Visit to a fertiliser blender that runs its own bagging lines. Two fitters on site do all the repairs, out of the plant's own budget. They want a four-axis bag palletizing robot on its own pedestal, with a fork hand that takes two sacks at once. With similar plants we expect to sell 300 a year.

Sacks weigh 25 kg and measure 430 × 350 × 160 mm filled. They wait in pairs on two roller tables at 490 mm centres, 900 mm high and 2,000 mm from the robot's swing axis. The rollers are 38 mm across at 66 mm pitch, with a gap on each table's middle. Pallets are 1,100 mm square, with the deck 700 mm above the floor and the centre 2,100 mm from the axis. They take three rows at 350 mm, up to 1,900 mm above the floor. Now and then a sack goes to a reject stand, 900 mm high and 2,600 mm out. Stations may lie anywhere within 320° round the robot.

Pace is 1,600 sacks an hour over two shifts. Rated load is 140 kg at the tool flange, hand included. The flange is ISO 9409-1-160-6-M10, because they own other hands.

Floor space is 1,500 × 1,200 mm. The robot on its pedestal may weigh 2,200 kg, for their truck. Supply is three-phase 200 V, 6.5 kW, and air at 5 bar; the drive cabinet stands apart.

Dust gets everywhere, so junction boxes need IP54, and no grease may reach the sacks. If power or air fails, arm and sacks must stay up. After a swing overrun the fitters want to replace something cheap. The hand must come off without opening any wiring.

Price aim: 70,000 euros without cabinet. The maker is a plate-welding and machining shop. It has no money for press tools, and its tumbler takes pieces up to 300 mm long.

## Design

Two sacks a trip turn 1,600 an hour into 800 trips of 4.5 s. The sacks weigh 50 kg, which leaves 90 kg for the hand. Height is the harder problem. The forks go under the sack, so the hand hangs about 620 mm below the flange. It must still come down to 700 mm at 1,750, 2,100 and 2,450 mm from the swing axis, and rise over a 1,900 mm stack.

**Where the motors go**

A gantry over pallets on both sides would span more than 5 m, with posts far outside the floor space. A six-axis arm carries two axes that I don't need, since sacks stay level. That leaves swing, lower arm, forearm and a turn of the hand.

The forearm's motor could sit at the elbow. Motor and reducer weigh 27 + 66 = 93 kg, and with the lower arm at its lowest, 28°, they add 93 × 9.81 × 0.97 = 0.89 kN m at the shoulder. I estimate 4.1 kN m there already, and the drive gives 4.34, so that loses. Instead a 390 mm crank on the shoulder's axis moves the forearm's tail through a rod parallel to the lower arm.

A fifth motor could level the wrist, but two rods and a bell crank at the elbow do it with no drive, cable or brake to maintain. The flange hangs 235 mm ahead of the wrist pivot, so the load tips it with 140 × 9.81 × 0.235 = 323 N m. The upper rod's leverage is least, 160 mm, with the forearm at +14°. The load alone then puts 2.0 kN on it, or 5 MPa in a 42.4 × 3.2 tube.

The lower arm is 1,100 mm long and the forearm 1,500. The shoulder sits 190 mm ahead of the swing axis and 1,780 mm above the floor. The lower arm works from 28° to 118° above the horizontal, the forearm from −62° to +14°, and the angle between them stays within 35° to 150°. Over the near row the tines get down to 612 mm; over the far row they rise to 2,330. More than 90 mm on top of my 900 mm pedestal would keep the tines off the near row's deck, and the first sacks would drop further.

**Torque, axis by axis**

- **Shoulder and crank.** A 33 N m motor through 154.8:1 at 85% gives 4.34 kN m, within the reducer's 4.41. At full reach the shoulder needs about 4.1 and the crank about 3.4. The rod's leverage is then 390 × sin 30° = 195 mm, so it pulls 17 kN, which is 20 MPa in a 60.3 × 5 tube.
- **Swing.** The same motor through 126:1 would give 3.5 kN m; I hold it to the reducer's 3.13 rated and 7.84 peak. A quarter turn in 1.4 s asks 3.2 rad/s². With about 1,100 kg m² that is 3.5 kN m for part of the cycle.
- **Turn.** Hand and sacks are roughly 10 kg m² and need 32 N m for the same quarter turn; the drive gives 390. The hollow reducer lets the hand's cable and hose through its 32 mm tube.

The price aim shows here: one motor type serves three axes, one reducer serves two, and 30214 taper rollers serve elbow, bell crank and wrist pivot. The reducers' own bearings carry the swing's overturning moment and the arms. A journal on the crank runs in a ball bearing in the lower arm's foot, so the two shoulder reducers steady each other. That bearing's outer ring slides, so the weldment's width doesn't load it.

**Plate where I can, iron where I must**

Cast arms would need large patterns, and pressed shells need tools that the shop can't buy. At 300 a year I cut and weld plate. The lower arm is a box 200 mm wide in S355 and S235. Its right side takes the whole moment into the hub and is 20 mm thick; the left is 12 mm, and 20 near the elbow. The forearm has 8 mm sides and 5 mm strips, and steps sideways at the nose so that the wrist hangs on the centre line. Bearing seats are bored after welding and set from one another, so weld distortion doesn't reach the link lengths.

Three shapes are too solid for plate and are sand-cast: the swing table and the crank in ductile iron, and the wrist housing in aluminium. Large outer plates have their edges milled, because the tumbler can't take them.

**Stopping a nearly full turn**

An overrun at full speed and reach brings about 7.5 kJ. A fixed stop would lose the width of a 60 mm dog and two 89 mm crush tubes. At 267 mm radius that is 51°, leaving 309° where 320° is asked. So the dog tips a lever from one tube to the other, and the swing keeps 360°. The struck tube flattens and is renewed through a cover on the drum, with one M6 screw. The arms have urethane pads.

**The hand**

Seven 14 mm tines a fork enter the 28 mm gaps between rollers. For each sack, one 63 mm cylinder floats between the two forks' levers, and a link keeps them in step. A cylinder for each fork would need matching. Its pull of 1,402 N on 83 mm puts 116 N m on each shaft. Hubs are keyed and clamped, as a blocked fork takes twice that. A guided press holds the sack down from above. Without current, springs in the valves keep the forks shut; a check valve holds them if air fails. Tines and shafts are stainless because of the fertiliser.

**Cables that turn with it**

Power, signals and air enter at a panel in the base. The harness hangs in a loop in a closed well under the pedestal's top and rises through the swing's hollow axis, where a free metre takes the twist. It runs inside the lower arm, then in conduit over the elbow to the wrist. A rotary joint with one air passage and twelve circuits feeds the hand.

**Building and mending**

Pedestal and base come first, then swing unit and turret. The lower arm is hung with the crank between the cheeks before the two reducers go in from outside. Forearm, wrist, rods, hand and harness follow. Each motor is held by four screws. The arms must be propped first, as their brakes sit in the motors. The hand leaves by six M10 screws, a plug, a push-in hose and two cable ties. One drawback for spares is that wrist housing and levelling lever are reamed together and stay a pair.

**Check**

The changes that this list asks for before release aren't in the model yet: it still has the lower arm without strengthening and the urethane arm pads not sized for full-speed hits.

- **Sacks and tables:** met. There is 398 mm between the side liners, 207 under the lifted press, and the fork pairs are 490 apart. Beside sacks already laid, the forks must open above them, so a sack drops about its own thickness.
- **Pallet heights:** met, 612 to 2,330 mm at the worst rows. A pallet on the floor would be out of reach.
- **Reject stand:** met; the tines get down to 650 mm at 2,600. Greatest reach is 2,895.
- **Swing:** met, 360°.
- **140 kg:** to be tested; at rest my estimates leave about 5% to spare at the shoulder. The hand, an estimated 76 kg, counts within it.
- **Pace:** not met on the far row, nor with stations 320° apart: at 142°/s two such swings take 2 × 320 / 142 = 4.5 s, the whole trip. My sums take a quarter turn, so the buyer must be asked where the stations lie. Elsewhere to be tested, with the reducers' life over two shifts still to be worked out. I estimate that the lower arm's welds just endure full pace at 2,050 mm and not at 2,500, so the swing slows for the far row. The middle row, at 2,100, isn't shown to last either. As a cracked arm could fall, it must be strengthened before release until a fatigue sum shows a margin at 2,450 mm; added mass eats into the shoulder's 5%.
- **Tool flange:** met, six M10 on a 160 mm circle round a 100 mm pilot.
- **Floor space:** met, 1,300 × 1,000 mm over the feet, of 1,500 × 1,200.
- **Mass:** met by my sums, about 1,950 kg and 15 of cable, of the 2,200 allowed. That is 9% over my own budget of 1,790.
- **Supply and air:** 200 V and 5 bar met; 6.5 kW to be tested. The swing alone peaks at 3.5 kN m × 2.24 rad/s = 7.8 kW, so peak and mean draw must be worked out first.
- **IP54:** to be tested.
- **Grease:** to be tested. A tray covers the turn unit, but the wrist pivot and the upper rod's front eye rely on their seals.
- **Power or air failure:** spring brakes and the check valve answer it; to be tested. The brakes' torque isn't specified yet; the shoulder's must hold about 4,100 / 154.8 = 26 N m.
- **Overrun:** the tube is cheap. With a 12.5 mm wall its least capacity would be about 7.1 kJ before hardening, short of 7.5, so the wall is 14.2 mm. Capacity goes with the wall's square, less 5% because a thicker tube closes sooner: 7.1 × (14.2 / 12.5)² × 0.95 = 8.7 kJ. That still needs a crush test. The tube also pushes back about a third harder than with the thinner wall, so before release dog, lever and pin must be checked for that force. The arm pads aren't sized for repeated hits at full speed. Before release each must be sized to stop one such hit with 140 kg on the flange, from its arm's energy. The seats have hardly any room to grow, so a metal block that crushes may have to replace the urethane, with its seat checked for the force.
- **Hand removal:** met; plug and hose part outside the boxes.
- **Price:** not costed, which must be done before release. Shared drives and bearings, welded plate and only three castings serve it.

design.py (build123d, millimetres) builds the pieces and their assembly, and ends with product, the parts list, where each made piece names the folder of its shop programs. Its other words: bodies: what moves as one, the first standing still; joins: how the copies of a body hold; joints: a tree, each at 0 in the pose drawn; stops: copies that meet at the end of a range; loops: pins that close a linkage; couples: gears, screws, belts and cables; followers: pushed along until they touch; order: each copy with the way it comes from, and how far; show: about six seconds of the product at work; stands: false if it is held, hung or bolted down; mounted: what a wall, door or bench holds; pushed: stays until it is moved on; yearly: how many are made in a year; spec: the ratings, loads, sizes and flows of such a product; turn: leaves its place by turning; drives: what moves each axis; tools: tool points with their payload; unit: two parts of one bought reducer or screw; harnesses: wires and cables with their ends, holds and runs, cut to length; tolerances: datums, sizes and fits that matter, by piece. Part 1 of 6:

FILE: design.py
"""Four-axis bag palletizing robot with three parallelograms and a twin fork hand, on its pedestal."""

import math
from types import SimpleNamespace as Sizes

from build123d import *


def polar(radius, angle):
    return radius * math.cos(math.radians(angle)), radius * math.sin(math.radians(angle))


def ring(count, circle, start=0):
    return [polar(circle / 2, start + 360 * k / count) for k in range(count)]


def corners(x, y):
    return [(x, y), (-x, y), (-x, -y), (x, -y)]


# ---- Axes and pose. A link is drawn with X along it, Z along its pivots and toward the robot's right.
PEDESTAL_HEIGHT, PEDESTAL_ANGLE = 900, 10
SHOULDER_OFFSET, SHOULDER_HEIGHT = 190, 880
ARM_LENGTH, ARM_ANGLE, ARM_LIMITS = 1100, 69, (28, 118)  # angles above the horizontal
FOREARM_LENGTH, FOREARM_ANGLE, FOREARM_LIMITS = 1500, -44, (-62, 14)
CRANK_LENGTH = 390
REAR_LEG, FRONT_LEG = polar(480, 159), polar(310, 45)  # the short sides of the two levelling loops
WRIST_OFFSET, FLANGE_DROP = 235, 130
HAND_ANGLE = 10
SWING_RANGE, TURN_RANGE = 360, 440

# ---- Fits and threads
SLIP, RUNNING, CENTRING, WELD_GAP, LEAD_IN = 0.03, 0.05, 0.1, 0.4, 0.8
PRESS, HEAVY_PRESS = 0.04, 0.08  # bearing rings; shafts and tubes
WELD_STOCK, FACING = 2, 3  # left in a seat, and on a face, until the weldment is machined
RELIEF, DRILL_POINT = (14, 5), 0.3
EDGE_BREAK = 0.4  # milled at 45 degrees on the large outer plates; small cut pieces are tumbled, and the rest is brushed by hand; drawn square
PITCH = {3: 0.5, 4: 0.7, 5: 0.8, 6: 1, 8: 1.25, 10: 1.5, 12: 1.75, 16: 2, 20: 2.5}
CLEAR = {3: 3.4, 4: 4.5, 5: 5.5, 6: 6.6, 8: 9, 10: 11, 12: 13.5, 16: 17.5, 20: 22}
HEAD = {3: 5.5, 4: 7, 5: 8.5, 6: 10, 8: 13, 10: 16, 12: 18, 16: 24, 20: 30}  # ISO 4762
KEY = {3: 2.5, 4: 3, 5: 4, 6: 5, 8: 6, 10: 8, 12: 10, 16: 14, 20: 17}
PORT, PORT_PITCH, PORT_DEPTH = 9.73, 0.907, 8  # G1/8
FITTING = Sizes(thread=PORT, pitch=PORT_PITCH, reach=6, flats=14, d=13.8, height=21, bore=6)  # for an 8 hose
CYLINDER_FITTING = Sizes(thread=16.66, pitch=1.337, reach=7.5, flats=19, d=13.8, height=15, bore=6)  # G3/8
CLINCH = {4: Sizes(hole=5.4, d=7.9, height=2), 5: Sizes(hole=6.4, d=8.7, height=2), 6: Sizes(hole=8.7, d=11, height=4)}
STANDOFF = 4.2
DOWEL = 10
# Each axis is zeroed by two holes in line: a pin passes them with the swing at 0, the lower arm upright and the forearm level; the turn has two marks
ZERO = Sizes(pin=6, radius=240, angle=184, arm=90, crank=180, mark=3)

# ---- Pedestal
PEDESTAL = Sizes(length=1200, width=900, centre=-200, top=25, foot=20, foot_side=250, leg=150, wall=6, corner=12, beam=(100, 200))
LEG_LENGTH = PEDESTAL_HEIGHT - PEDESTAL.top - PEDESTAL.foot
LEG_X, LEG_Y = (PEDESTAL.length - PEDESTAL.leg) / 2, (PEDESTAL.width - PEDESTAL.leg) / 2
LEG_SCREWS = (100, 430, 760)
PANEL = Sizes(sheet=3, low=5, high=875, flange=45, cleat=(-190, 525), handle=(350, 525))
HANDLE = Sizes(d=10, grip=100, height=35, bend=15)
SIDE_PANEL = Sizes(size=(1000, 800), opening=(520, 560), cover=(580, 620), sheet=2, height=455, handle=(170, -190))
COVER_SCREWS = [*corners(275, 295), (275, 0), (-275, 0)]
CLEAT = Sizes(size=(110, 30, 44), screws=[(-46, 0), (46, 0)], ways=[(-22, 33), (7, 18), (26, 8)])
TOP_CLEAT = (-640, PANEL.cleat[0])

# ---- Base
BASE = Sizes(side=780, foot=25, drum=740, wall=10, height=310, rim=15, rim_hole=650, window=23, window_height=190, niche=135)
BASE_SCREWS = [*corners(335, 250), *corners(250, 335)]
BASE_DOWEL, BASE_DOWELS = 16, [(310, -310), (-310, 310)]
RIM_SCREWS = ring(24, (BASE.drum + BASE.rim_hole) / 2, 7.5)  # for the site's stop blocks, which narrow the swing and meet the turret's gusset
DRUM_COVER = Sizes(sheet=2, angles=(48, 116), levels=(10, 250), screws=(50, 82, 114), screw_levels=(20, 240), window=20, sill=32, lintel=228)  # angles from the niche
# An overrun at full speed, reach and load brings 7.5 kJ to the swing's stop. The lever flattens a steel tube, which takes it in 15 degrees and is then renewed.
SWING_STOP = Sizes(angle=90, radius=267, pivot=55, half=34, thick=70, neck=160, lobe=(46, 192, 15), tilt=30, yoke=75, foot=188, web=15, dog=(215, 306, 60))
STOP_CHEEK = Sizes(thick=25, foot=125, eye=45)
STOP_PIN = Sizes(d=40, end=36, play=0.25, washer=(50, 2), keeper=(30, 0))  # its play covers the welding jig's error
CRUSH_TUBE = Sizes(d=88.9, wall=14.2, at=115, seat=42, way=12, spot=0.6)
HARNESS_WAY = Sizes(d=220, width=120, end=275, clamp=(210, -6, 54), depth=620)  # the swing's loop hangs in a closed well under the pedestal's top
WELL = Sizes(length=460, width=260, height=775, centre=80, sheet=2, flange=30, drain=CLEAR[6], drains=[(-180, 0), (180, 0)])
WELL_SCREWS = corners(200, 100)
WELL_COVER_SCREWS = [(side * (WELL.length / 2 + 18), WELL.height / 2 + y) for side in (-1, 1) for y in (-350, 0, 350)]
STOOL = Sizes(d=340, wall=16, height=90, gap=25, rib=25, rib_height=110, seat=360, seat_thick=30, drain=(60, 0))
CONNECTOR_WALL = Sizes(face=300, thick=10, opening=(226, 166), panel=(270, 178), sheet=6, roof=2)
CONNECTOR_SCREWS = corners(124, 74)
POWER_INLET, SIGNAL_INLET, AIR_INLET, BATTERY, BASE_EARTH = (-68, 14), (-8, 14), (45, -42), (72, 26), (-100, -50)
BATTERY_BOARD = Sizes(size=(64, 56), screws=corners(27, 23), cell=(0, 8), pegs=[(-8.5, 8), (8.5, 8)])
BATTERY_COVER = Sizes(size=(80, 88), window=(70, 62), screws=[(0, -38), (0, 38)])
BOARD_THICK, BOARD_LIFT = 1.6, 8
RECESS = 5  # a reducer's carrier is centred this deep

# ---- Reducers, from the carrier's face toward the motor; sizes of the RV-320C, RV-450E and RV-50C classes
SWING_REDUCER = Sizes(carrier=310, body=370, flange=440, length=122, seat=(45, 80), bore=138, hollow=104, ratio=35.61,
                      case_screw=12, case_screws=ring(16, 405)[1:], carrier_screw=16, carrier_screws=ring(12, 250, 15),
                      input_flange=170, input_spigot=116, input_screw=8, input_screws=ring(6, 145), seal=(376, 3), face_seal=(285, 3))
ARM_REDUCER = Sizes(carrier=260, body=315, flange=370, length=120, seat=(90, 115), bore=58, ratio=154.8,
                    case_screw=12, case_screws=ring(24, 345), carrier_screw=16, carrier_screws=ring(12, 205, 15), seal=(319, 3), face_seal=(236, 3),
                    way=16, ways=ring(3, 160))  # grease passes the carrier at its three crankshafts
TURN_REDUCER = Sizes(carrier=150, body=182, flange=222, length=70, seat=(20, 40), bore=57, hollow=43, ratio=32.54,
                     case_screw=8, case_screws=ring(8, 204, 22.5), carrier_screw=10, carrier_screws=ring(6, 122),
                     input_flange=90, input_spigot=52, input_screw=6, input_screws=ring(6, 74), seal=(185, 2), face_seal=(100, 2), way=8, ways=ring(3, 88, 15))
INPUT_RISE = 3  # of a hollow reducer's input flange
DRAIN = Sizes(inlet=6, d=7, plug=8, thread=11, beyond=5)  # grease goes in on the motor's side of a reducer and leaves on its output side

# ---- Servo motors, from the flange's face toward the encoder
MAIN_MOTOR = Sizes(side=180, flange=18, screw=12, screws=ring(4, 200, 45), spigot=114.3, shaft=35, shaft_length=50, key=(10, 3), centre=12, centre_depth=28, washer=(44, 4),
                   stator=225, brake=285, length=315, socket=40, socket_at=260, seal=(124, 3))
WRIST_MOTOR = Sizes(side=130, flange=12, screw=8, screws=ring(4, 145, 45), spigot=110, shaft=22, shaft_length=34, key=(6, 2.5), centre=8, centre_depth=19, washer=(28, 3),
                    stator=85, brake=122, length=150, socket=23, socket_at=103, seal=(116, 2))
ENCODER_SOCKET, SOCKET_LENGTH, SHAFT_SHOULDER = 17, 16, 8
SWING_GEARS = Sizes(module=3, pinion=22, wheel=78, width=25, hub=56, length=52, backlash=0.2)
TURN_GEARS = Sizes(module=2, pinion=35, wheel=80, width=18, hub=42, length=34, backlash=0.15)
SWING_CENTRES, TURN_CENTRES = (g.module * (g.pinion + g.wheel) / 2 for g in (SWING_GEARS, TURN_GEARS))
PINION_BORE = 80
SWING_TUBE = Sizes(d=100, bore=88, seat=97, seat_length=20, length=215)
TURN_TUBE = Sizes(d=40, bore=32, seat=38, seat_length=15, length=136, notch=(8, 4))
ROTARY_JOINT = Sizes(d=56, height=72, flange=84, thick=8, screws=ring(4, 73, 45), rotor=14, air=58, lead=40, outlet=(0, -7), tail=(0, 9))

# ---- Turret; outlines about the shoulder's axis
TABLE = Sizes(d=640, ring=450, height=105, deck=30, stock=4, seal=120, nipple=(20, 85), plug=(20, -85))
TABLE_SCREWS = [polar(300, turn + angle) for turn in (0, 180) for angle in (-82, -66, -32, -16, 16, 32, 66, 82)]  # spaced so that a driver passes the cheeks
DRIVER_HOLE = 25
TABLE_DOWELS = ring(2, 600, 90)
SWING_FACE = BASE.foot + STOOL.height + STOOL.seat_thick - RECESS
TABLE_TOP = SWING_FACE + SWING_REDUCER.seat[1] + TABLE.height
TURRET = Sizes(flange=25, inner=223, cheek=32, neck=100, skirt=12, skirt_height=190, flat=265, flat_half=113, floor=16, ring=400, ring_thick=42, gland=145, side_gland=122, window=130)
TURRET_FOOT = TABLE_TOP + TURRET.flange - SHOULDER_HEIGHT
FLOOR_LEVEL = TURRET_FOOT + TURRET.skirt_height
CHEEK = [(-SHOULDER_OFFSET - TURRET.neck, TURRET_FOOT), (TURRET.neck - SHOULDER_OFFSET, TURRET_FOOT), (TURRET.neck - SHOULDER_OFFSET, -350, 10),
         (135, -350, 30), (215, -270, 30), (215, 90, 30), (90, 215, 30), (-180, 215, 40), (-290, 135, 40), (-290, -70, 150), (-385, -350, 10),
         (-SHOULDER_OFFSET - TURRET.neck, -350, 10)]
FLOOR_LIP = [(130, FLOOR_LEVEL), (208, FLOOR_LEVEL + 78)]
REDUCER_SEAT = TURRET.inner - FACING  # sunk into the ring through the cheek's hole, on the welded turret
CHEEK_HOLE, SEAT_RECESS = ARM_REDUCER.flange + 6, ARM_REDUCER.flange + 2
HUB_FACE = REDUCER_SEAT - ARM_REDUCER.seat[0] + RECESS
MOTOR_FLANGE = Sizes(thick=36, recess=7, mouth=(114.6, 1.2), nipple=(0, 135), plug=(0, -135))
BRACKET_SCREWS, BRACKET_DOWELS = [(-255, 30), (-255, 110), (-200, 140)], [(-250, 70), (-215, 100)]
STOP = Sizes(angle=-118, radius=255, block=(100, 60), inner=103, beyond=2)  # pads meet so many degrees beyond the controller's limits
BUFFER = Sizes(size=(90, 32, 40), foot=8, screws=[(-28, 0), (28, 0)], bar=(35, 50))
ELBOW_LIMITS = (35, 150)  # between the two arms
TIE_BAR = Sizes(thick=10, width=50, arm=(135, -30))  # flat bars that carry the harness clamps
CLAMP_BRACKET = Sizes(foot=60, height=80, thick=6, length=90, level=60, screws=[(35, -25), (35, 25)])
MAIN_CLAMP = Sizes(name="Main", size=(86, 30, 60), liner=44, bore=34.5, screws=[(-33, 0), (33, 0)], screw=70)  # DIN 3015-1 group 6
ARM_CLAMP = Sizes(name="Arm", size=(59, 30, 42), liner=28, bore=20, screws=[(-20, 0), (20, 0)], screw=50)  # DIN 3015-1 group 4
CLAMP_RIB = 4  # keeps a liner in its clamp
# Four M16 swivel eyes lift the robot, with or without its pedestal, with the lower arm at 100 degrees and the forearm at -44
LIFTING = Sizes(thread=16, depth=25, places=(-150, 60), level=215)
MOTOR_GLAND = Sizes(thread=32, bore=27)
DRESS_PAD = Sizes(size=(50, 60, 20), at=(133, 150), screws=[(0, -16), (0, 16)])  # like the forearm's bare pads, for a conduit on the right side

# ---- Lower arm
ARM = Sizes(half=100, plate=12, web=10, bend=25, foot=190, top=85, hub=290, lug=polar(305, -131), socket=(430, -45), conduit=11, holders=(150, 520), earth=(-55, -25))
ARM_INNER = ARM.half - ARM.plate
EAR = Sizes(thick=20, joint=620, tip=15)  # the right side is this thick throughout, the left from its butt weld on, which is ground flush
EAR_INNER = ARM.half - EAR.thick
WEB_WIDTH, WEB_MIDDLE = ARM_INNER + EAR_INNER, (EAR_INNER - ARM_INNER) / 2
FRONT_WEB, REAR_WEB = ((-100, -171), (897, -109)), ((180, 82), (639, 103), (881, -40))
ARM_BOX = Sizes(way=(70, 70), way_at=-30)  # the rear web turns in at both ends and closes the box
FOOT_BEARING = Sizes(bore=70, od=125, width=24, shoulder=82, face=97)  # 6214-2RS C3
CRANK = Sizes(thick=32, hub=150, end=85, boss=120, bore=70, screws=ring(6, 110), flange=140, flange_thick=15, stock=4)
# A rib leads the drive rod's offset pull from the boss past the pad's notch, clear of the lower arm's sweep
CRANK_RIB = Sizes(height=28, root=12, blend=5, outline=[(129, 103, 5), (182, 26, 100), (CRANK_LENGTH, -45), (CRANK_LENGTH, 45), (250, 95, 200), (176, 79, 30), (139, 111, 5)])
JOURNAL = Sizes(pilot=20, pilot_length=20, screw=10, screws=ring(4, 50, 45), sink=11)  # screwed to the crank from the reducer's side

# ---- Pivots: two taper roller bearings back to back, a shaft seal, a lock nut and a cap
MAIN_PIVOT = Sizes(name="30214", bore=70, od=125, width=26.25, cone=24, cup=21, land=90, seal=12, thread=65, pitch=2, nut=(85, 17), grams=(412, 838))
DRIVE_PIVOT = Sizes(name="30208", bore=40, od=80, width=19.75, cone=18, cup=16, land=60, seal=8, thread=35, pitch=1.5, nut=(52, 10.5), grams=(140, 280),
                    eye=116, half=38, clip=2.5, groove=83.5, tube=60.3, wall=5, seat=49)
ROD_PIVOT = Sizes(name="30206", bore=30, od=62, width=17.25, cone=16, cup=14, land=40, seal=7, thread=25, pitch=1.5, nut=(38, 9.5), grams=(78, 152),
                  eye=90, half=35, clip=2, groove=65, tube=42.4, wall=3.2, seat=39)
PIVOT_GAP, CLIP_PLAY = 3, 0.15
HUB = Sizes(d=150, bore=112, depth=41, shoulder=10, length=102)
COLLAR_LENGTH = PIVOT_GAP + HUB.depth - MAIN_PIVOT.width
ELBOW = Sizes(half=83, boss=140, boss_rim=108, boss_face=116, head=110, head_thick=14, screws=ring(4, 90, 45))
TAIL_BOSS = Sizes(d=84, inner=62, outer=83, head=80, head_thick=11, screws=ring(4, 62, 45))
ROD_GUSSET = Sizes(length=200, thick=8)
LINK_PLATE = 20
ROD_PLANE = TURRET.inner + TURRET.cheek - PIVOT_GAP - ROD_PIVOT.half
LEVER_FACE = ROD_PLANE - ROD_PIVOT.half - PIVOT_GAP - LINK_PLATE
ROD_PIN = Sizes(flange=84, thick=10, screws=ring(4, 64, 45))

# ---- Forearm, about the elbow
FOREARM = Sizes(half=75, side=8, side_bend=20, sheet=5, bend=8, jog=(1080, 1385), right_end=-101, left_end=-187, eye=92, tail=65, inset=7)
FOREARM_BACK = [(-385, 140), (-190, 275, 200), (330, 330, 1500), (FOREARM.jog[0], 238)]
FOREARM_BELLY = [(FOREARM.jog[0], 15), (260, 62, 300), (95, 22)]
BULKHEAD = Sizes(elbow=207.6, elbow_at=(-2.5, 178.9), height=198.8, at=(1070, 127.1), nose=166, nose_at=(1390, 33.1))  # at the elbow and at both bends of the sides
PAD = Sizes(size=(120, 30, 10), places=[(620, 215, -21), (1150, 80, -8)], bare=[(520, 190, -21), (900, 140, -8)])
HOLDER = Sizes(bore=48, d=60, width=24, height=45, foot=6, screws=[(0, -40), (0, 40)])

# ---- Wrist, about its pivot
WRIST = Sizes(barrel=104, core=46, left=-90, top=10, bottom=-65, case=118, neck=72, seat=60, seat_depth=80, stock=3, gear_room=172, roof=-12,
              lever_screws=ring(6, 78), dowel=12, lever_dowels=ring(3, 78, 30), cap=130, cap_height=24, cap_screws=ring(2, 114, 135), nipple=(55, 45), plug=(55, -45), clamps=ring(4, 216, 45))
TOOL_FLANGE = Sizes(d=200, thick=30, pilot=100, pilot_depth=8, screws=ring(6, 160, 30), dowel=(80, 0), jacking=ring(2, 120, 90))  # ISO 9409-1-160-6-M10
BOX_SHEET = 2
BOX_SEAL = Sizes(width=15, rim=4, gasket=3, gap=2, lid=3, screws=9, corner=20)  # the lid seats on the walls' edge, with the gasket squeezed to the gap; IP54
GLANDS = {12: Sizes(name="Cable gland", nut="Panel nut M12", hole=12.5, bore=5.5), 16: Sizes(name="Cable gland M16", nut="Gland nut M16", hole=16.5, bore=9)}
WRIST_BOX = Sizes(size=(120, 130, 105), socket=(10, 51.5), turn=0, centre=33, screws=[(x, y) for x in (-25, 25) for y in (-52, -34)], earth=(36, 44),
                  glands={"air": (16, (0, 35)), "rings": (12, (0, 2)), "turn power": (16, (-40, 8)), "turn encoder": (12, (-40, 42))})
ARM_SOCKET = Sizes(flange=(93, 43), body=(73, 43), cutout=(60, 35), screws=corners(41.5, 16), locks=[(-29, 14), (29, -14)], height=20, hood=50, neck=8, gland=32)  # size 10B
BASE_SOCKET = Sizes(flange=(140, 43), body=(120, 43), cutout=(108, 35), screws=corners(65, 16), locks=[(-52, 14), (52, -14)], height=20, hood=50, neck=25, gland=38)  # size 24B
CONDUIT_CUFF = Sizes(d=55, bore=50, length=55)

# ---- Hand: levels below the tool flange; a fork unit is drawn with X across the sack, Y up from its shafts and Z along them
HAND_HUB = Sizes(d=140, bore=80, length=135, flange=240, flange_thick=15, screws=ring(6, 110), tray_screws=ring(6, 216), dowel=polar(55, 30), slot=14)
TRAY = Sizes(d=450, floor=430, hole=184, height=38, sheet=3, corner=12)
HAND_PLATE = Sizes(thick=12, half=(215, 130), tongue=(95, 295), cable_tie=72, hose_tie=-135)
RAIL = Sizes(side=40, at=190, length=680)
BEAM = Sizes(width=40, height=25, at=100, length=730, sensor=70, tie=330)
RAIL_TOP = -HAND_HUB.length - HAND_PLATE.thick
BEAM_TOP = RAIL_TOP - RAIL.side
END_BEAM = Sizes(length=430, height=54, flange=30, sheet=3)
UNIT_AT, SHAFT_LEVEL, SHAFT_AT, SHAFT = 245, -255, 170, 25
HANGER = Sizes(thick=20, at=110, half=199, top=BEAM_TOP - BEAM.height - SHAFT_LEVEL, bottom=-30, bush=28, screws=(-21, 30))
FASCIA = Sizes(size=(240, 92), sheet=3, centre=16)
FORK = Sizes(arm_thick=20, arm_at=132, lever_thick=25, lever_at=-62.5, shaft=300, hub=26, lever=83, shut=-10, crank=35, drop=193, tine_at=68, screws=(42, 55))
# Stalled forks put 116 N m on each shaft, and a blocked one twice that: each hub is slit, clamped by an M8 screw and keyed
HUB_CLAMP = Sizes(slit=2, screw=-23, end=-33, root=-14, top=17, bottom=-18, thread=38)
SHAFT_KEY = Sizes(width=8, height=7, seat=4, way=3.3, lever=32, arm=25)  # DIN 6885 A
FORK_BAR = Sizes(length=420, height=30, inner=34, outer=84, plate_screws=(-165, -33, 33, 165))
TINE = Sizes(d=14, count=7, pitch=66, drop=167, reach=170, bend=28)
TINE_PLACES = [TINE.pitch * (k - (TINE.count - 1) / 2) for k in range(TINE.count)]
SIDE_PLATE = Sizes(size=(400, 145), guard=(170, 55), sheet=3, liner=(400, 110), liner_thick=2, screws_at=60)
FORK_CYLINDER = Sizes(bore=63, stroke=100, d=70, barrel=67, eye=21, pin=16, shoulder=25, washer=(30, 3), caps=(50, 78, 202, 230), rod=20, thread=32, ports=(64, 216), port_depth=10, switch=140)  # rod and ports, ISO 15552
ROD_END = Sizes(d=42, shank=27, neck=20, thread=16, pitch=1.5, length=64, depth=28, nut=8)  # ISO 8139
LEVER_SHUT, LEVER_WIDE = (math.degrees(math.asin((FORK.shut + travel) / FORK.lever)) for travel in (0, FORK_CYLINDER.stroke / 2))
FORK_OPEN = LEVER_WIDE - LEVER_SHUT
LINK_TILT = math.degrees(math.asin(FORK.crank / SHAFT_AT))
LEVER_END = polar(FORK.lever, LEVER_SHUT - 90)
LEVER_LOW, LEVER_HIGH = (polar(FORK.crank, way * (90 + LINK_TILT) - FORK_OPEN / 2) for way in (-1, 1))
LINK = Sizes(length=math.hypot(2 * SHAFT_AT + LEVER_LOW[0] + LEVER_HIGH[0], LEVER_HIGH[1] - LEVER_LOW[1]), width=22, thick=8, bush=12)
CYLINDER_SHUT = 2 * (SHAFT_AT + FORK.shut)
ROD_TIP = CYLINDER_SHUT - ROD_END.length + ROD_END.depth - 6
PRESS_CYLINDER = Sizes(size=(92, 42, 185), stroke=150, screws=corners(36, 12), plate_screws=corners(30, 10), ports=(-20, 20), port_at=13)
PRESS_BRIDGE = Sizes(size=(240, 50, 10), screws=corners(BEAM.at, 14))
PRESS_PLATE = Sizes(size=(250, 260), sheet=3, lip=20, liner=(240, 250), liner_thick=4, liner_hole=13)
MANIFOLD = Sizes(size=(80, 70, 175), at=-250, screws=corners(28, 22), rows=(85, 108, 131, 154), column=20, inlet=(-15, 21), socket=(22, 52))
HAND_BOX = Sizes(size=(176, 110, 50), turn=90, at=235, screws=[(-60, 36), (60, 36)], glands=(-65, -43, 17, 43, 65), plug=(-10, 0), gland_level=19)
HAND_PLUG = Sizes(flange=(20, 4), height=14, tail=10)  # M12 A-coded, IEC 61076-2-101
HAND_BOARD = Sizes(size=(150, 44), screws=[(x, -17) for x in (-70, 0, 70)] + [(-31, 17), (31, 17)], pegs=[], at=-26)
VALVES = [f"{side}_{use}" for side in ("INNER", "OUTER") for use in ("FORKS", "PRESS")]
SENSES = [f"{side}_{use}" for side in ("INNER", "OUTER") for use in ("OPEN", "SHUT", "BAG")]


# ================================================================ Sketches and features

UP = (Align.CENTER, Align.CENTER, Align.MIN)
DOWN = (Align.CENTER, Align.CENTER, Align.MAX)
FLIP = Rot(180, 0, 0)


def eye(x, y, radius):
    """A circle that an outline runs round."""
    return x, y, 0, radius


def outline(*nodes):
    """A face through corners (x, y) or (x, y, radius) and round eyes; counter-clockwise if it has eyes."""
    nodes = [(*n, 0, 0)[:4] for n in nodes]
    lines = []
    for a, b in zip(nodes, nodes[1:] + nodes[:1]):
        run = Vector(b[:2]) - Vector(a[:2])
        way = run.normalized().rotate(Axis.Z, math.degrees(math.asin((a[3] - b[3]) / run.length)))
        out = Vector(way.Y, -way.X)
        lines.append((Vector(a[:2]) + out * a[3], Vector(b[:2]) + out * b[3], way))
    turns = []
    for node, (_, end, before), (start, _, after) in zip(nodes, lines[-1:] + lines[:-1], lines):
        angle = math.atan2(before.cross(after).Z, before.dot(after))
        if node[3]:
            centre = Vector(node[:2])
            turns.append((end, centre + (end - centre).rotate(Axis.Z, math.degrees(angle) % 360 / 2), start))
        elif node[2]:
            back = node[2] * math.tan(abs(angle) / 2)
            turns.append((end - before * back, end + (after - before).normalized() * node[2] * (1 / math.cos(angle / 2) - 1), end + after * back))
        else:
            turns.append((end,))
    edges = []
    for turn, following in zip(turns, turns[1:] + turns[:1]):
        edges += [Edge.make_three_point_arc(*turn)] if len(turn) == 3 else []
        edges.append(Edge.make_line(turn[-1], following[0]))
    face = Face(Wire(edges))
    return face if face.normal_at().Z > 0 else -face


def disc(d):
    return Face(Wire.make_circle(d / 2))


def oblong(length, width, radius=0):
    return outline(*[(x, y, radius) for x, y in corners(length / 2, width / 2)])


def turned(*steps):
    """Half the section of a round piece, through (diameter, z) or (diameter, z, chamfer)."""
    points, spots = [], [Vector(s[0] / 2, s[1]) for s in steps]
    for k, step in enumerate(steps):
        if len(step) == 3:
            points += [spots[k] + (spots[(k + way) % len(steps)] - spots[k]).normalized() * step[2] for way in (-1, 1)]
        else:
            points.append(spots[k])
    return Plane.XZ * outline(*[(p.X, p.Y) for p in points])


def sleeve(d, bore, length, edge=0.5):
    return turned((bore, 0, edge), (d, 0, edge), (d, length, edge), (bore, length, edge))


def folded(points, thick, radius):
    """The section of a bent sheet that lies to the left of the points; a third number is that bend's own inside radius."""
    spots = [Vector(p[:2]) for p in points]
    ways = [(b - a).normalized() for a, b in zip(spots, spots[1:])]
    near, far = [], []
    for point, spot, before, after in zip(points, spots, ways[:1] + ways, ways + ways[-1:]):
        mitre = spot + Vector(-before.Y - after.Y, before.X + after.X) * thick / (1 + before.dot(after))
        inside, turn = (*point, radius)[2], before.cross(after).Z
        radii = (0, 0) if abs(turn) < 1e-6 else (inside + thick, inside) if turn > 0 else (inside, inside + thick)
        near.append((spot.X, spot.Y, radii[0]))
        far.append((mitre.X, mitre.Y, radii[1]))
    return outline(*near, *far[::-1])


def gear(module, teeth, backlash):
    """Involute teeth of 20 degrees, one of them on +X."""
    pitch = module * teeth / 2
    base, root, tip = pitch * math.cos(math.radians(20)), pitch - 1.25 * module, pitch + module
    unwound = lambda r: math.tan(a := math.acos(min(base / r, 1))) - a
    half = lambda r: math.degrees((math.pi * module - backlash) / 4 / pitch + unwound(pitch) - unwound(r))
    radii, edges = (max(base, root), pitch, tip), []
    for middle in (360 * k / teeth for k in range(teeth)):
        for side in (-1, 1):
            edges.append(Edge.make_three_point_arc(*[polar(r, middle + side * half(r)) for r in radii]))
            if root < base:
                edges.append(Edge.make_line(*[polar(r, middle + side * half(r)) for r in (root, base)]))
        edges.append(Edge.make_line(polar(tip, middle - half(tip)), polar(tip, middle + half(tip))))
        edges.append(Edge.make_line(polar(root, middle + half(root)), polar(root, middle + 360 / teeth - half(root))))
    return Face(Wire.combine(edges)[0])


def level(z):
    return Plane.XY.offset(z)


def facing(origin, normal, x=None):
    return Plane(origin, x_dir=x, z_dir=normal)


def plate(face, thick, z=0):
    extrude(Pos(0, 0, z) * face, thick, dir=(0, 0, 1))


def window(face, thick, z=0):
    extrude(Pos(0, 0, z) * face, thick, dir=(0, 0, 1), mode=Mode.SUBTRACT)


def holes(plane, points, d, depth):
    with Locations(plane), Locations(*points):
        Cylinder(d / 2, depth, align=DOWN, mode=Mode.SUBTRACT)


def bore(plane, d, depth, at=(0, 0)):
    holes(plane, [at], d, depth)


def seat_bore(plane, d, depth, at=(0, 0)):
    """A bore that locates something, with its lead-in."""
    bore(plane, d, depth, at)
    with Locations(plane), Locations(at):
        Cone(d / 2, d / 2 + LEAD_IN, LEAD_IN, align=DOWN, mode=Mode.SUBTRACT)


def tapped(plane, points, d, depth):
    """Blind threads, drilled two and a half pitches deeper."""
    holes(plane, points, d, depth)
    holes(plane, points, d - PITCH[d], depth + 2.5 * PITCH[d])


def sunk(plane, points, d, depth):
    """Clearance holes, counterbored for cap screws."""
    holes(plane, points, CLEAR[d], depth)
    holes(plane, points, HEAD[d] + 2, d)


def relieved(plane, points, d, depth):
    """The mouths of holes, opened with a larger drill."""
    holes(plane, points, d, depth)
    with Locations(plane), Locations(*[(x, y, -depth) for x, y in points]):
        Cone(0, d / 2, DRILL_POINT * d, align=DOWN, mode=Mode.SUBTRACT)


def groove_sizes(seal):
    """The middle diameter, width and depth of the groove for a face seal (bore, cord)."""
    return seal[0] + seal[1], 1.35 * seal[1], 0.78 * seal[1]


def seal_groove(plane, seal, at=(0, 0)):
    middle, width, depth = groove_sizes(seal)
    extrude(plane * Pos(at) * (disc(middle + width) - disc(middle - width)), depth, dir=-plane.z_dir, mode=Mode.SUBTRACT)


def drain_mouth(way, rim, z):
    out = Vector(way).normalized()
    return facing(out * rim + Vector(0, 0, z), out)


def drain(way, floor, mouth):
    """Leads spent grease from one of a carrier's ways to a plug in the rim."""
    bore(level(max(floor, mouth.origin.Z)), DRAIN.inlet, abs(floor - mouth.origin.Z), way)
    bore(mouth.offset(1), DRAIN.d, math.dist(way, tuple(mouth.origin)[:2]) + DRAIN.beyond + 1)
    bore(mouth.offset(1), DRAIN.plug, DRAIN.thread + 1)


def moved(points, x, y=0):
    return [(a + x, b + y) for a, b in points]


def between(a, b):
    """A frame at a, with X toward b."""
    return Pos(a[:2]) * Rot(0, 0, math.degrees(math.atan2(b[1] - a[1], b[0] - a[0])))


# ================================================================ Pedestal

def make_pedestal_foot():
    with BuildPart() as foot:
        plate(oblong(PEDESTAL.foot_side, PEDESTAL.foot_side, 15), PEDESTAL.foot)
        holes(level(PEDESTAL.foot), [(0, 0), *corners(95, 95)], 22, PEDESTAL.foot)  # vent and floor anchors
    return foot.part


def box_tube(width, height, length):
    plate(oblong(width, height, PEDESTAL.corner), length)
    window(oblong(width - 2 * PEDESTAL.wall, height - 2 * PEDESTAL.wall, PEDESTAL.corner - PEDESTAL.wall), length)


def make_pedestal_leg():
    with BuildPart() as leg:
        box_tube(PEDESTAL.leg, PEDESTAL.leg, LEG_LENGTH)
        holes(Plane.YZ.offset(PEDESTAL.leg / 2), [(0, z) for z in LEG_SCREWS], 6, PEDESTAL.wall)
    return leg.part


def pedestal_beam(length):
    with BuildPart() as beam:
        box_tube(*PEDESTAL.beam, length)
        bore(Plane.XZ.offset(PEDESTAL.beam[1] / 2), 9, PEDESTAL.wall, (0, length / 2))  # vent
    return beam.part


def make_side_beam():
    return pedestal_beam(PEDESTAL.length - 2 * PEDESTAL.leg)


def make_cross_beam():
    return pedestal_beam(PEDESTAL.width - 2 * PEDESTAL.leg)


def harness_way():
    """A hole on the swing's axis, with a slot toward the connectors."""
    return disc(HARNESS_WAY.d) + Rot(0, 0, BASE.niche) * Pos(HARNESS_WAY.end / 2, 0) * oblong(HARNESS_WAY.end, HARNESS_WAY.width, 15)


def top_outline():
    return (Pos(PEDESTAL.centre, 0) * oblong(PEDESTAL.length, PEDESTAL.width, PEDESTAL.corner) - harness_way()).face()


WELL_SEAT = Rot(0, 0, BASE.niche) * Pos(WELL.centre, 0)


def make_pedestal_top():
    with BuildPart() as top:
        plate(top_outline(), PEDESTAL.top)
        holes(level(PEDESTAL.top), BASE_DOWELS, BASE_DOWEL, PEDESTAL.top)
        holes(level(PEDESTAL.top), BASE_SCREWS, 20, PEDESTAL.top)
        tapped(level(PEDESTAL.top), moved([(y, x) for x, y in CLEAT.screws], *TOP_CLEAT), 6, 14)
        tapped(WELL_SEAT * FLIP, WELL_SCREWS, 6, 14)
    return top.part


def make_handle():
    half = HANDLE.grip / 2
    with BuildPart() as handle:
        with BuildLine(Plane.YZ):
            FilletPolyline((-half, 0), (-half, HANDLE.height), (half, HANDLE.height), (half, 0), radius=HANDLE.bend)
        with BuildSketch(), Locations((0, -half)):
            Circle(HANDLE.d / 2)
        sweep()
    return handle.part


def make_front_panel():
    half, face = PEDESTAL.width / 2 + 0.5, level(PANEL.sheet)
    with BuildPart() as panel:
        extrude(Plane.XZ.offset(-PANEL.low) * folded([(-half, -PANEL.flange), (-half, 0), (half, 0), (half, -PANEL.flange)], PANEL.sheet, 4), PANEL.high - PANEL.low, dir=(0, 1, 0))
        holes(face, [(x, y) for x in (-LEG_Y, LEG_Y) for y in LEG_SCREWS], 7.5, PANEL.sheet)
        holes(face, moved(CLEAT.screws, -PANEL.cleat[0], PANEL.cleat[1]), CLINCH[6].hole, PANEL.sheet)
    return panel.part


def make_side_panel():
    with BuildPart() as panel:
        plate(oblong(*SIDE_PANEL.size, 5), PANEL.sheet)
        window(oblong(*SIDE_PANEL.opening, 20), PANEL.sheet)
        holes(level(PANEL.sheet), COVER_SCREWS, CLINCH[5].hole, PANEL.sheet)
    return panel.part


def make_access_cover():
    with BuildPart() as cover:
        plate(oblong(*SIDE_PANEL.cover, 8), SIDE_PANEL.sheet)
        holes(level(SIDE_PANEL.sheet), COVER_SCREWS, CLEAR[5], SIDE_PANEL.sheet)
    return cover.part


WELL_FRONT = facing((0, WELL.width / 2, 0), (0, 1, 0), (-1, 0, 0))


def make_cable_well():
    x, y = WELL.length / 2, WELL.width / 2
    half = [(x + WELL.flange, y), (x, y), (x, -y)]
    with BuildPart() as well:
        plate(folded(half + [(-a, b) for a, b in half[::-1]], WELL.sheet, WELL.sheet), WELL.height)
        holes(WELL_FRONT, WELL_COVER_SCREWS, CLINCH[5].hole, WELL.sheet)
    return well.part


def well_end():
    plate(Pos(0, -WELL.sheet) * oblong(WELL.length + 4 * WELL.sheet, WELL.width + 2 * WELL.sheet, 2), WELL.sheet)


def make_well_top():
    with BuildPart() as top:
        well_end()
        window(WELL_SEAT.inverse() * harness_way(), WELL.sheet)
        holes(level(WELL.sheet), WELL_SCREWS, CLEAR[6], WELL.sheet)
    return top.part


def make_well_floor():
    with BuildPart() as floor:
        well_end()
        holes(level(WELL.sheet), WELL.drains, WELL.drain, WELL.sheet)
    return floor.part


def make_well_cover():
    with BuildPart() as cover:  # to the swing's loop and drain plug
        plate(Pos(0, WELL.height / 2) * oblong(WELL.length + 2 * WELL.flange, WELL.height + WELL.sheet, 5), WELL.sheet)
        holes(level(WELL.sheet), WELL_COVER_SCREWS, CLEAR[6], WELL.sheet)
    return cover.part


# ================================================================ Base and swing

def foot_outline():
    half, cut = BASE.side / 2, 90
    return (outline(*[(*Vector(half, side * (half - cut)).rotate(Axis.Z, 90 * k),)[:2] + (20,) for k in range(4) for side in (-1, 1)]) - harness_way()).face()


def make_base_foot():
    with BuildPart() as foot:
        plate(foot_outline(), BASE.foot)
        holes(level(BASE.foot), BASE_DOWELS, BASE_DOWEL, BASE.foot)
        holes(level(BASE.foot), BASE_SCREWS, CLEAR[20], BASE.foot)
    return foot.part


def sector(d, wall, low, high, start, end, mode=Mode.ADD):
    revolve(Rot(0, 0, start) * turned((d - 2 * wall, low), (d, low), (d, high), (d - 2 * wall, high)), Axis.Z, end - start, mode=mode)


def shell(d, wall, low, high, gap):
    """Rolled plate, open by gap degrees to each side of +X."""
    sector(d, wall, low, high, gap, 360 - gap)


def make_base_stool():
    with BuildPart() as stool:
        shell(STOOL.d, STOOL.wall, 0, STOOL.height, STOOL.gap)
    return stool.part


def make_base_rib():
    """It is notched round the seat's edge, and welded to it."""
    inner, seat, outer = STOOL.d / 2, (STOOL.seat + WELD_GAP) / 2, BASE.drum / 2 - BASE.wall - WELD_GAP / 2
    with BuildPart() as rib:
        plate(outline((inner + 15, 0), (outer - 15, 0), (outer, 15), (outer, STOOL.rib_height), (seat, STOOL.rib_height), (seat, STOOL.height), (inner, STOOL.height), (inner, 15)), STOOL.rib)
    return rib.part


def make_base_seat():
    top = level(STOOL.seat_thick)
    with BuildPart() as seat:
        plate(disc(STOOL.seat), STOOL.seat_thick)
        seat_bore(top, SWING_REDUCER.carrier, RECESS)
        seat_bore(top.offset(-RECESS), SWING_TUBE.seat, STOOL.seat_thick)
        holes(top, SWING_REDUCER.carrier_screws, SWING_REDUCER.carrier_screw, STOOL.seat_thick)
        bore(top, 8, STOOL.seat_thick, STOOL.drain)
    return seat.part


DRUM_HEIGHT, DRUM_SEAM = BASE.height - BASE.foot - BASE.rim, 0.05
DRUM_SEATS = [facing((*polar(BASE.drum / 2 + DRUM_COVER.sheet, angle), z), (*polar(1, angle), 0)) for angle in DRUM_COVER.screws for z in DRUM_COVER.screw_levels]


def make_base_drum():
    c = DRUM_COVER
    with BuildPart() as drum:
        shell(BASE.drum, BASE.wall, 0, BASE.window_height, BASE.window)
        shell(BASE.drum, BASE.wall, BASE.window_height, DRUM_HEIGHT, DRUM_SEAM)
        sector(BASE.drum + 2, BASE.wall + 2, c.sill, c.lintel, SWING_STOP.angle - c.window, SWING_STOP.angle + c.window, Mode.SUBTRACT)  # to the swing's stop
        for seat in DRUM_SEATS:
            bore(seat, 5, 2 * BASE.wall)
    return drum.part


def make_drum_cover():
    c = DRUM_COVER
    with BuildPart() as cover:
        sector(BASE.drum + 2 * c.sheet, c.sheet, *c.levels, *c.angles)
        for seat in DRUM_SEATS:
            bore(seat.offset(1), CLEAR[5], BASE.wall)
    return cover.part


# Where the crush tubes lie on the yoke, about the stop lever's pivot, with Z toward the tube
TUBE_SEATS = [side * Rot(0, 0, -SWING_STOP.tilt) * Pos(SWING_STOP.half + CRUSH_TUBE.d / 2, CRUSH_TUBE.at) * Rot(0, 0, SWING_STOP.tilt - CRUSH_TUBE.seat)
              * Location(facing((CRUSH_TUBE.d / 2, 0, 0), (-1, 0, 0), (0, 0, 1))) for side in (Location(), Rot(0, 180, 0))]


def stop_yoke_outline():
    """A vee whose flanks carry the crush tubes."""
    s, seat, slope = SWING_STOP, TUBE_SEATS[0].position, math.tan(math.radians(CRUSH_TUBE.seat))
    floor = s.web - s.pivot
    half = [(s.foot, -s.pivot), (s.foot, seat.Y + (s.foot - seat.X) / slope, 5), (seat.X + (floor - seat.Y) * slope, floor, 15)]
    return outline(*half, *[(-p[0], *p[1:]) for p in half[::-1]])


def make_stop_yoke():
    with BuildPart() as yoke:
        plate(stop_yoke_outline(), SWING_STOP.yoke, -SWING_STOP.yoke / 2)
        for seat in TUBE_SEATS:
            tapped(seat, [(0, 0)], 6, 16)
    return yoke.part


def make_crush_tube():
    t = CRUSH_TUBE
    with BuildPart() as tube:
        extrude(Plane.YZ * Pos(0, t.d / 2) * (disc(t.d) - disc(t.d - 2 * t.wall)), SWING_STOP.yoke / 2, both=True)
        bore(level(t.d), t.way, t.d - t.wall + t.spot)
        bore(level(t.wall), CLEAR[6], t.wall)
    return tube.part


def stop_cheek(seat):
    c, foot = STOP_CHEEK, -SWING_STOP.pivot
    plate(outline((-c.foot, foot), (c.foot, foot), (c.foot, foot + 25, 10), eye(0, 0, c.eye), (-c.foot, foot + 25, 10)), c.thick)
    seat_bore(level(c.thick), seat, c.thick)


def make_stop_plate():
    with BuildPart() as inner:
        stop_cheek(STOP_PIN.end)
    return inner.part


def make_stop_cheek():
    with BuildPart() as outer:  # welded in on a mandrel through both bores
        stop_cheek(STOP_PIN.d)
        bore(level(STOP_CHEEK.thick), 8, STOP_CHEEK.thick, STOP_PIN.keeper)
    return outer.part


def stop_pin_blank():
    d, end, cheek = STOP_PIN.d - STOP_PIN.play, STOP_PIN.end - STOP_PIN.play, STOP_CHEEK.thick
    length = SWING_STOP.yoke + cheek - 0.2
    return turned((0, -cheek), (end, -cheek, 1), (end, 0), (d, 0, 0.5), (d, length, 1), (0, length))


def make_stop_pin():
    with BuildPart() as pin:
        revolve(stop_pin_blank(), Axis.Z)
        tapped(level(pin.part.bounding_box().max.Z), [(0, 0)], 10, 20)  # for a puller
    return pin.part


def stop_lever_outline():
    s, (x, y, radius) = SWING_STOP, SWING_STOP.lobe
    return outline(eye(0, 0, s.half), (s.half, s.neck, 20), eye(x, y, radius), eye(-x, y, radius), (-s.half, s.neck, 20))


def buffer_holes(seats):
    for seat in seats:
        tapped(seat, BUFFER.screws, 8, 19)


def make_stop_lever():
    """The table's dog tips it from one tube to the other, so that the swing has a full turn between its stops."""
    with BuildPart() as lever:
        plate(stop_lever_outline(), SWING_STOP.thick)
        seat_bore(level(SWING_STOP.thick), STOP_PIN.d, SWING_STOP.thick)
    return lever.part


def make_base_rim():
    with BuildPart() as rim:
        plate(disc(BASE.drum), BASE.rim)
        bore(level(BASE.rim), BASE.rim_hole, BASE.rim)
        holes(level(BASE.rim), RIM_SCREWS, 12, BASE.rim)
        bore(Plane.YZ.offset(BASE.drum / 2 + 1), ZERO.pin, BASE.drum - BASE.rim_hole, (0, BASE.rim / 2))
    return rim.part


def make_connector_wall():
    wall = CONNECTOR_WALL
    with BuildPart() as chord:
        plate(oblong(round(2 * math.sqrt((BASE.drum / 2 - BASE.wall) ** 2 - wall.face**2) - 0.2, 1), BASE.window_height), wall.thick)
        window(oblong(*wall.opening, 10), wall.thick)
        holes(level(wall.thick), CONNECTOR_SCREWS, 6, wall.thick)
    return chord.part


def make_niche_roof():
    wall, inside = CONNECTOR_WALL, BASE.drum - 2 * BASE.wall - WELD_GAP
    with BuildPart() as roof:  # shuts the drum above the connectors
        plate(disc(inside), wall.roof)
        window(Pos(wall.face - wall.thick - inside, 0) * oblong(2 * inside, 2 * inside), wall.roof)
    return roof.part


def make_connector_panel():
    sheet = CONNECTOR_WALL.sheet
    with BuildPart() as panel:
        plate(oblong(*CONNECTOR_WALL.panel, 6), sheet)
        for inlet in (POWER_INLET, SIGNAL_INLET):
            window(Pos(inlet) * oblong(BASE_SOCKET.cutout[1] + 1, BASE_SOCKET.cutout[0] + 1, 2), sheet)
            holes(level(sheet), moved([(y, x) for x, y in BASE_SOCKET.screws], *inlet), 4, sheet)
        bore(level(sheet), 16.5, sheet, AIR_INLET)
        bore(level(sheet), 5, sheet, BASE_EARTH)
        holes(level(sheet), CONNECTOR_SCREWS, CLEAR[6], sheet)
        window(Pos(BATTERY) * oblong(*BATTERY_COVER.window, 3), sheet)
        holes(level(sheet), moved(BATTERY_COVER.screws, *BATTERY), 4, sheet)
    return panel.part


def make_battery_cover():
    with BuildPart() as cover:  # comes off with the cell on its back
        plate(oblong(*BATTERY_COVER.size, 5), BOX_SHEET)
        holes(level(BOX_SHEET), BATTERY_COVER.screws, CLEAR[4], BOX_SHEET)
        holes(level(BOX_SHEET), BATTERY_BOARD.screws, STANDOFF, BOX_SHEET)
    return cover.part


def circuit_board(sizes):
    with BuildPart() as board:
        plate(oblong(*sizes.size), BOARD_THICK)
        holes(level(BOARD_THICK), sizes.screws + sizes.pegs, 3.2, BOARD_THICK)
    return board.part


def make_battery_board():
    return circuit_board(BATTERY_BOARD)


def tie_bar(length, width, centre=(0, 0)):
    plate(Pos(centre) * oblong(length, width), TIE_BAR.thick, -TIE_BAR.thick)


def make_base_tie_bar():
    """Stands on the back of the connector panel, so that the clamp comes out with the panel and the swing's loop is its service loop."""
    root, end = CONNECTOR_WALL.face - HARNESS_WAY.clamp[0], -MAIN_CLAMP.size[0] / 2
    with BuildPart() as bar:
        tie_bar(root - end, MAIN_CLAMP.size[1], ((root + end) / 2, 0))
        holes(Plane.XY, MAIN_CLAMP.screws, 6, TIE_BAR.thick)
    return bar.part


def cable_tube(tube):
    with BuildPart() as liner:
        revolve(turned((tube.bore, 0, 1), (tube.seat + HEAVY_PRESS, 0, 0.5), (tube.seat + HEAVY_PRESS, tube.seat_length), (tube.d, tube.seat_length),
                       (tube.d, tube.length, 1.5), (tube.bore, tube.length, 1.5)), Axis.Z)
        if tube is TURN_TUBE:
            window(oblong(2 * tube.d, tube.notch[0]), tube.notch[1], tube.length - tube.notch[1])  # drives the rotary joint
    return liner.part


def make_swing_cable_tube():
    return cable_tube(SWING_TUBE)


def wheel_blank(gears, reducer):
    tip, spigot, web, recess = gears.module * (gears.wheel + 2), reducer.input_spigot, gears.width - reducer.input_screw, reducer.input_flange + 10
    return turned((spigot, 0, 0.5), (tip, 0, 0.5), (tip, gears.width, 0.5), (recess, gears.width, 0.5), (recess, web, 1), (spigot, web, 0.5))


def centre_gear(gears, reducer):
    with BuildPart() as wheel:
        revolve(wheel_blank(gears, reducer), Axis.Z)
        extrude(gear(gears.module, gears.wheel, gears.backlash), gears.width, dir=(0, 0, 1), mode=Mode.INTERSECT)
        holes(level(gears.width), reducer.input_screws, CLEAR[reducer.input_screw], gears.width)
    return wheel.part


def pinion_recess(gears, motor):
    """The depth of the seat for the end washer, which stands just clear of the shaft's end."""
    return SHAFT_SHOULDER + gears.length - motor.shaft_length - 0.5


def pinion_blank(gears, motor):
    tip, seat, mouth, recess = gears.module * (gears.pinion + 2), motor.shaft - PRESS, motor.washer[0] + 1, pinion_recess(gears, motor)  # shrunk on warm
    return turned((seat, recess, 0.5), (mouth, recess), (mouth, 0, 0.5), (tip, 0, 0.5), (tip, gears.width, 0.5), (gears.hub, gears.width), (gears.hub, gears.length, 1), (seat, gears.length, 0.5))


def pinion(gears, motor):
    with BuildPart() as wheel:
        revolve(pinion_blank(gears, motor), Axis.Z)
        extrude(gear(gears.module, gears.pinion, gears.backlash), gears.length, dir=(0, 0, 1), mode=Mode.INTERSECT)
        Box(motor.shaft / 2 + motor.key[1] + 0.3, motor.key[0], gears.length, align=(Align.MIN, Align.CENTER, Align.MIN), mode=Mode.SUBTRACT)  # keyway, DIN 6885
    return wheel.part

def make_swing_gear():
    return centre_gear(SWING_GEARS, SWING_REDUCER)


def make_swing_pinion():
    return pinion(SWING_GEARS, MAIN_MOTOR)


def table_casting():
    """The swing table as cast, with its draft and stock."""
    deck, top, inner, outer = TABLE.height - TABLE.deck, TABLE.height + TABLE.stock, SWING_REDUCER.body / 2 - TABLE.stock, TABLE.ring / 2
    root, tip, thick = SWING_STOP.dog
    with BuildPart() as casting:
        revolve(Plane.XZ * outline((44, top), (46, deck, 3), (inner - 3, deck, 8), (inner, -TABLE.stock), (outer, -TABLE.stock), (outer + 3, deck),
                                   (TABLE.d / 2 - 1, deck, 3), (TABLE.d / 2, top)), Axis.Z)
        dog = lambda z, grow: Rot(0, 0, BASE.niche + SWING_STOP.angle - 180) * Pos((root + tip) / 2, 0, z) * oblong(tip - root + 2 * grow, thick + 2 * grow, 3)
        loft([dog(2, 0), dog(deck + 1, 2)], ruled=True)  # meets the stop lever
        radius = lambda edge: math.hypot((edge @ 0.5).X, (edge @ 0.5).Y)
        roots = [e for e in casting.edges().filter_by_position(Axis.Z, deck - 0.1, deck + 0.1) if outer < radius(e) < tip + 6]
        roots += [e for e in casting.edges().filter_by_position(Axis.Z, 10, deck - 10) if outer < radius(e) < outer + 3 and e.geom_type != GeomType.LINE]
        fillet(roots, 5)
    return casting.part


def make_swing_table():
    top, motor = level(TABLE.height), (SWING_CENTRES, 0)
    pocket = SWING_REDUCER.length - SWING_REDUCER.seat[1] + 1
    with BuildPart() as table:
        add(table_casting())
        Cylinder(TABLE.d, TABLE.height, align=UP, mode=Mode.INTERSECT)
        seat_bore(Plane(FLIP), SWING_REDUCER.body, pocket)
        bore(top, SWING_TUBE.d + 6, TABLE.deck)
        seat_bore(top, TABLE.seal, 13)  # shaft seal 100 x 120 x 12
        seat_bore(top, MAIN_MOTOR.spigot, 6, motor)
        seal_groove(top, MAIN_MOTOR.seal, motor)
        bore(top, PINION_BORE, TABLE.height - pocket, motor)
        tapped(top, moved(MAIN_MOTOR.screws, *motor), MAIN_MOTOR.screw, 20)
        sunk(top, SWING_REDUCER.case_screws, SWING_REDUCER.case_screw, TABLE.height)
        holes(top, TABLE_SCREWS, 16, TABLE.deck)
        holes(top, TABLE_DOWELS, DOWEL, TABLE.deck)
        holes(top, [TABLE.nipple, TABLE.plug], 8, TABLE.deck)
        bore(facing((*polar(TABLE.d / 2, BASE.niche), BASE.height - BASE.rim / 2 - TABLE_TOP + TABLE.height), (*polar(1, BASE.niche), 0)), ZERO.pin, 15)
    return table.part


# ================================================================ Turret and shoulder

def flange_outline():
    half = [(-150, -TURRET.window, 30), (190, -TURRET.window, 20), (246, -92, 6)]
    return (disc(TABLE.d) - outline(*half, *[(x, -y, radius) for x, y, radius in half[::-1]])).face()  # window


def make_turret_flange():
    with BuildPart() as flange:
        plate(flange_outline(), TURRET.flange)
        holes(level(TURRET.flange), TABLE_SCREWS, CLEAR[16], TURRET.flange)
        holes(level(TURRET.flange), TABLE_DOWELS, DOWEL, TURRET.flange)
    return flange.part


SKIRT_KNEE = TURRET.flat + TURRET.flat_half - TURRET.inner
CONDUIT_SEATS = {"Front": facing((TURRET.side_gland, -TURRET.inner, TURRET.gland), (0, -1, 0), (0, 0, 1)),
                 "Rear": facing(((TURRET.flat + SKIRT_KNEE) / 2, -(TURRET.flat_half + TURRET.inner) / 2, TURRET.gland), (1, -1, 0))}


def turret_skirt(seat):
    half = [(60, TURRET.inner), (SKIRT_KNEE, TURRET.inner), (TURRET.flat, TURRET.flat_half)]
    with BuildPart() as skirt:
        plate(folded([(x, -y) for x, y in half] + half[::-1], TURRET.skirt, 20), TURRET.skirt_height)
        bore(seat, MOTOR_GLAND.thread + 0.5, TURRET.skirt)
    return skirt.part


def make_front_skirt():
    return turret_skirt(CONDUIT_SEATS["Front"])


def make_rear_skirt():
    return turret_skirt(CONDUIT_SEATS["Rear"])


def make_dress_pad():
    with BuildPart() as pad:
        plate(oblong(*DRESS_PAD.size[:2], 6), DRESS_PAD.size[2])
        holes(level(DRESS_PAD.size[2]), DRESS_PAD.screws, 8, DRESS_PAD.size[2])
    return pad.part


LIFTING_SEATS = [facing((x, LIFTING.level, TURRET.cheek / 2), (0, 1, 0)) for x in LIFTING.places]


def cheek():
    plate(outline(*CHEEK), TURRET.cheek)
    bore(level(TURRET.cheek), CHEEK_HOLE, TURRET.cheek)
    bore(level(TURRET.cheek), ZERO.pin, TURRET.cheek, polar(ZERO.radius, ZERO.angle))
    for seat in LIFTING_SEATS:
        tapped(seat, [(0, 0)], LIFTING.thread, LIFTING.depth)


def make_left_cheek():
    with BuildPart() as side:
        cheek()
    return side.part


def make_right_cheek():
    with BuildPart() as side:
        cheek()
        holes(level(TURRET.cheek), BRACKET_SCREWS, 16, TURRET.cheek)
        holes(level(TURRET.cheek), BRACKET_DOWELS, DOWEL, TURRET.cheek)
    return side.part


def make_cheek_ring():
    with BuildPart() as seat:
        plate(disc(TURRET.ring), TURRET.ring_thick + FACING)
        window(disc(SEAT_RECESS), FACING, TURRET.ring_thick)
        seat_bore(level(TURRET.ring_thick), ARM_REDUCER.body, TURRET.ring_thick)
        holes(level(TURRET.ring_thick), ARM_REDUCER.case_screws, ARM_REDUCER.case_screw, 33)
        holes(level(TURRET.ring_thick), ARM_REDUCER.case_screws, ARM_REDUCER.case_screw - PITCH[ARM_REDUCER.case_screw], TURRET.ring_thick)
        relieved(level(TURRET.ring_thick), ARM_REDUCER.case_screws, *RELIEF)
    return seat.part


def floor_blank():
    rear, knee = -SHOULDER_OFFSET - TURRET.flat, -SHOULDER_OFFSET - SKIRT_KNEE
    plan = [(rear, 104), (rear, TURRET.flat_half + 10), (knee - 10, TURRET.inner), (300, TURRET.inner)]
    with BuildPart() as floor:
        plate(folded([(rear, FLOOR_LEVEL), *FLOOR_LIP], TURRET.floor, 28), 2 * TURRET.inner, -TURRET.inner)
        notch = [(-95, 60, 20), (-185, 60, 15), (-185, 104, 15)]  # for the harness, the grease gun and the swing motor
        extrude(Plane.XZ * outline(*notch, *plan, *[(p[0], -p[1], *p[2:]) for p in (notch + plan)[::-1]]), 400, dir=(0, -1, 0), mode=Mode.INTERSECT)
    return floor.part


def make_turret_floor():
    with BuildPart() as floor:
        add(floor_blank())
        holes(facing((-SHOULDER_OFFSET, FLOOR_LEVEL + TURRET.floor, 0), (0, 1, 0), (1, 0, 0)), [at for at in TABLE_SCREWS if at[0] > SKIRT_KNEE], DRIVER_HOLE, TURRET.floor)  # over the table's screws
    return floor.part


def make_turret_gusset():
    with BuildPart() as gusset:
        plate(outline((12, 0), (50, 0), (50, 30), (15, 170), (0, 170), (0, 12)), LINK_PLATE)
    return gusset.part


def make_turret_tie_bar():
    with BuildPart() as bar:
        tie_bar(2 * TURRET.window, TIE_BAR.width)
        holes(Plane.XY, [(y, 0) for _, y in CLAMP_BRACKET.screws], 8, TIE_BAR.thick)
    return bar.part


BRACKET_FACE = facing((0, 0, CLAMP_BRACKET.level), (-1, 0, 0), (0, -1, 0))


def make_clamp_bracket():
    b = CLAMP_BRACKET
    with BuildPart() as bracket:
        extrude(Plane.XZ * outline((0, 0), (b.foot, 0), (b.foot, b.thick), (b.thick, b.thick), (b.thick, b.height), (0, b.height)), b.length / 2, both=True)
        holes(level(b.thick), b.screws, CLEAR[8], b.thick)
        holes(BRACKET_FACE, MAIN_CLAMP.screws, 6, b.thick)
    return bracket.part


def make_stop_block():
    with BuildPart() as block:
        plate(oblong(*STOP.block), TURRET.inner - STOP.inner)
    return block.part


def make_name_plate():
    with BuildPart() as label:
        plate(oblong(125, 100, 4), 1)
    return label.part
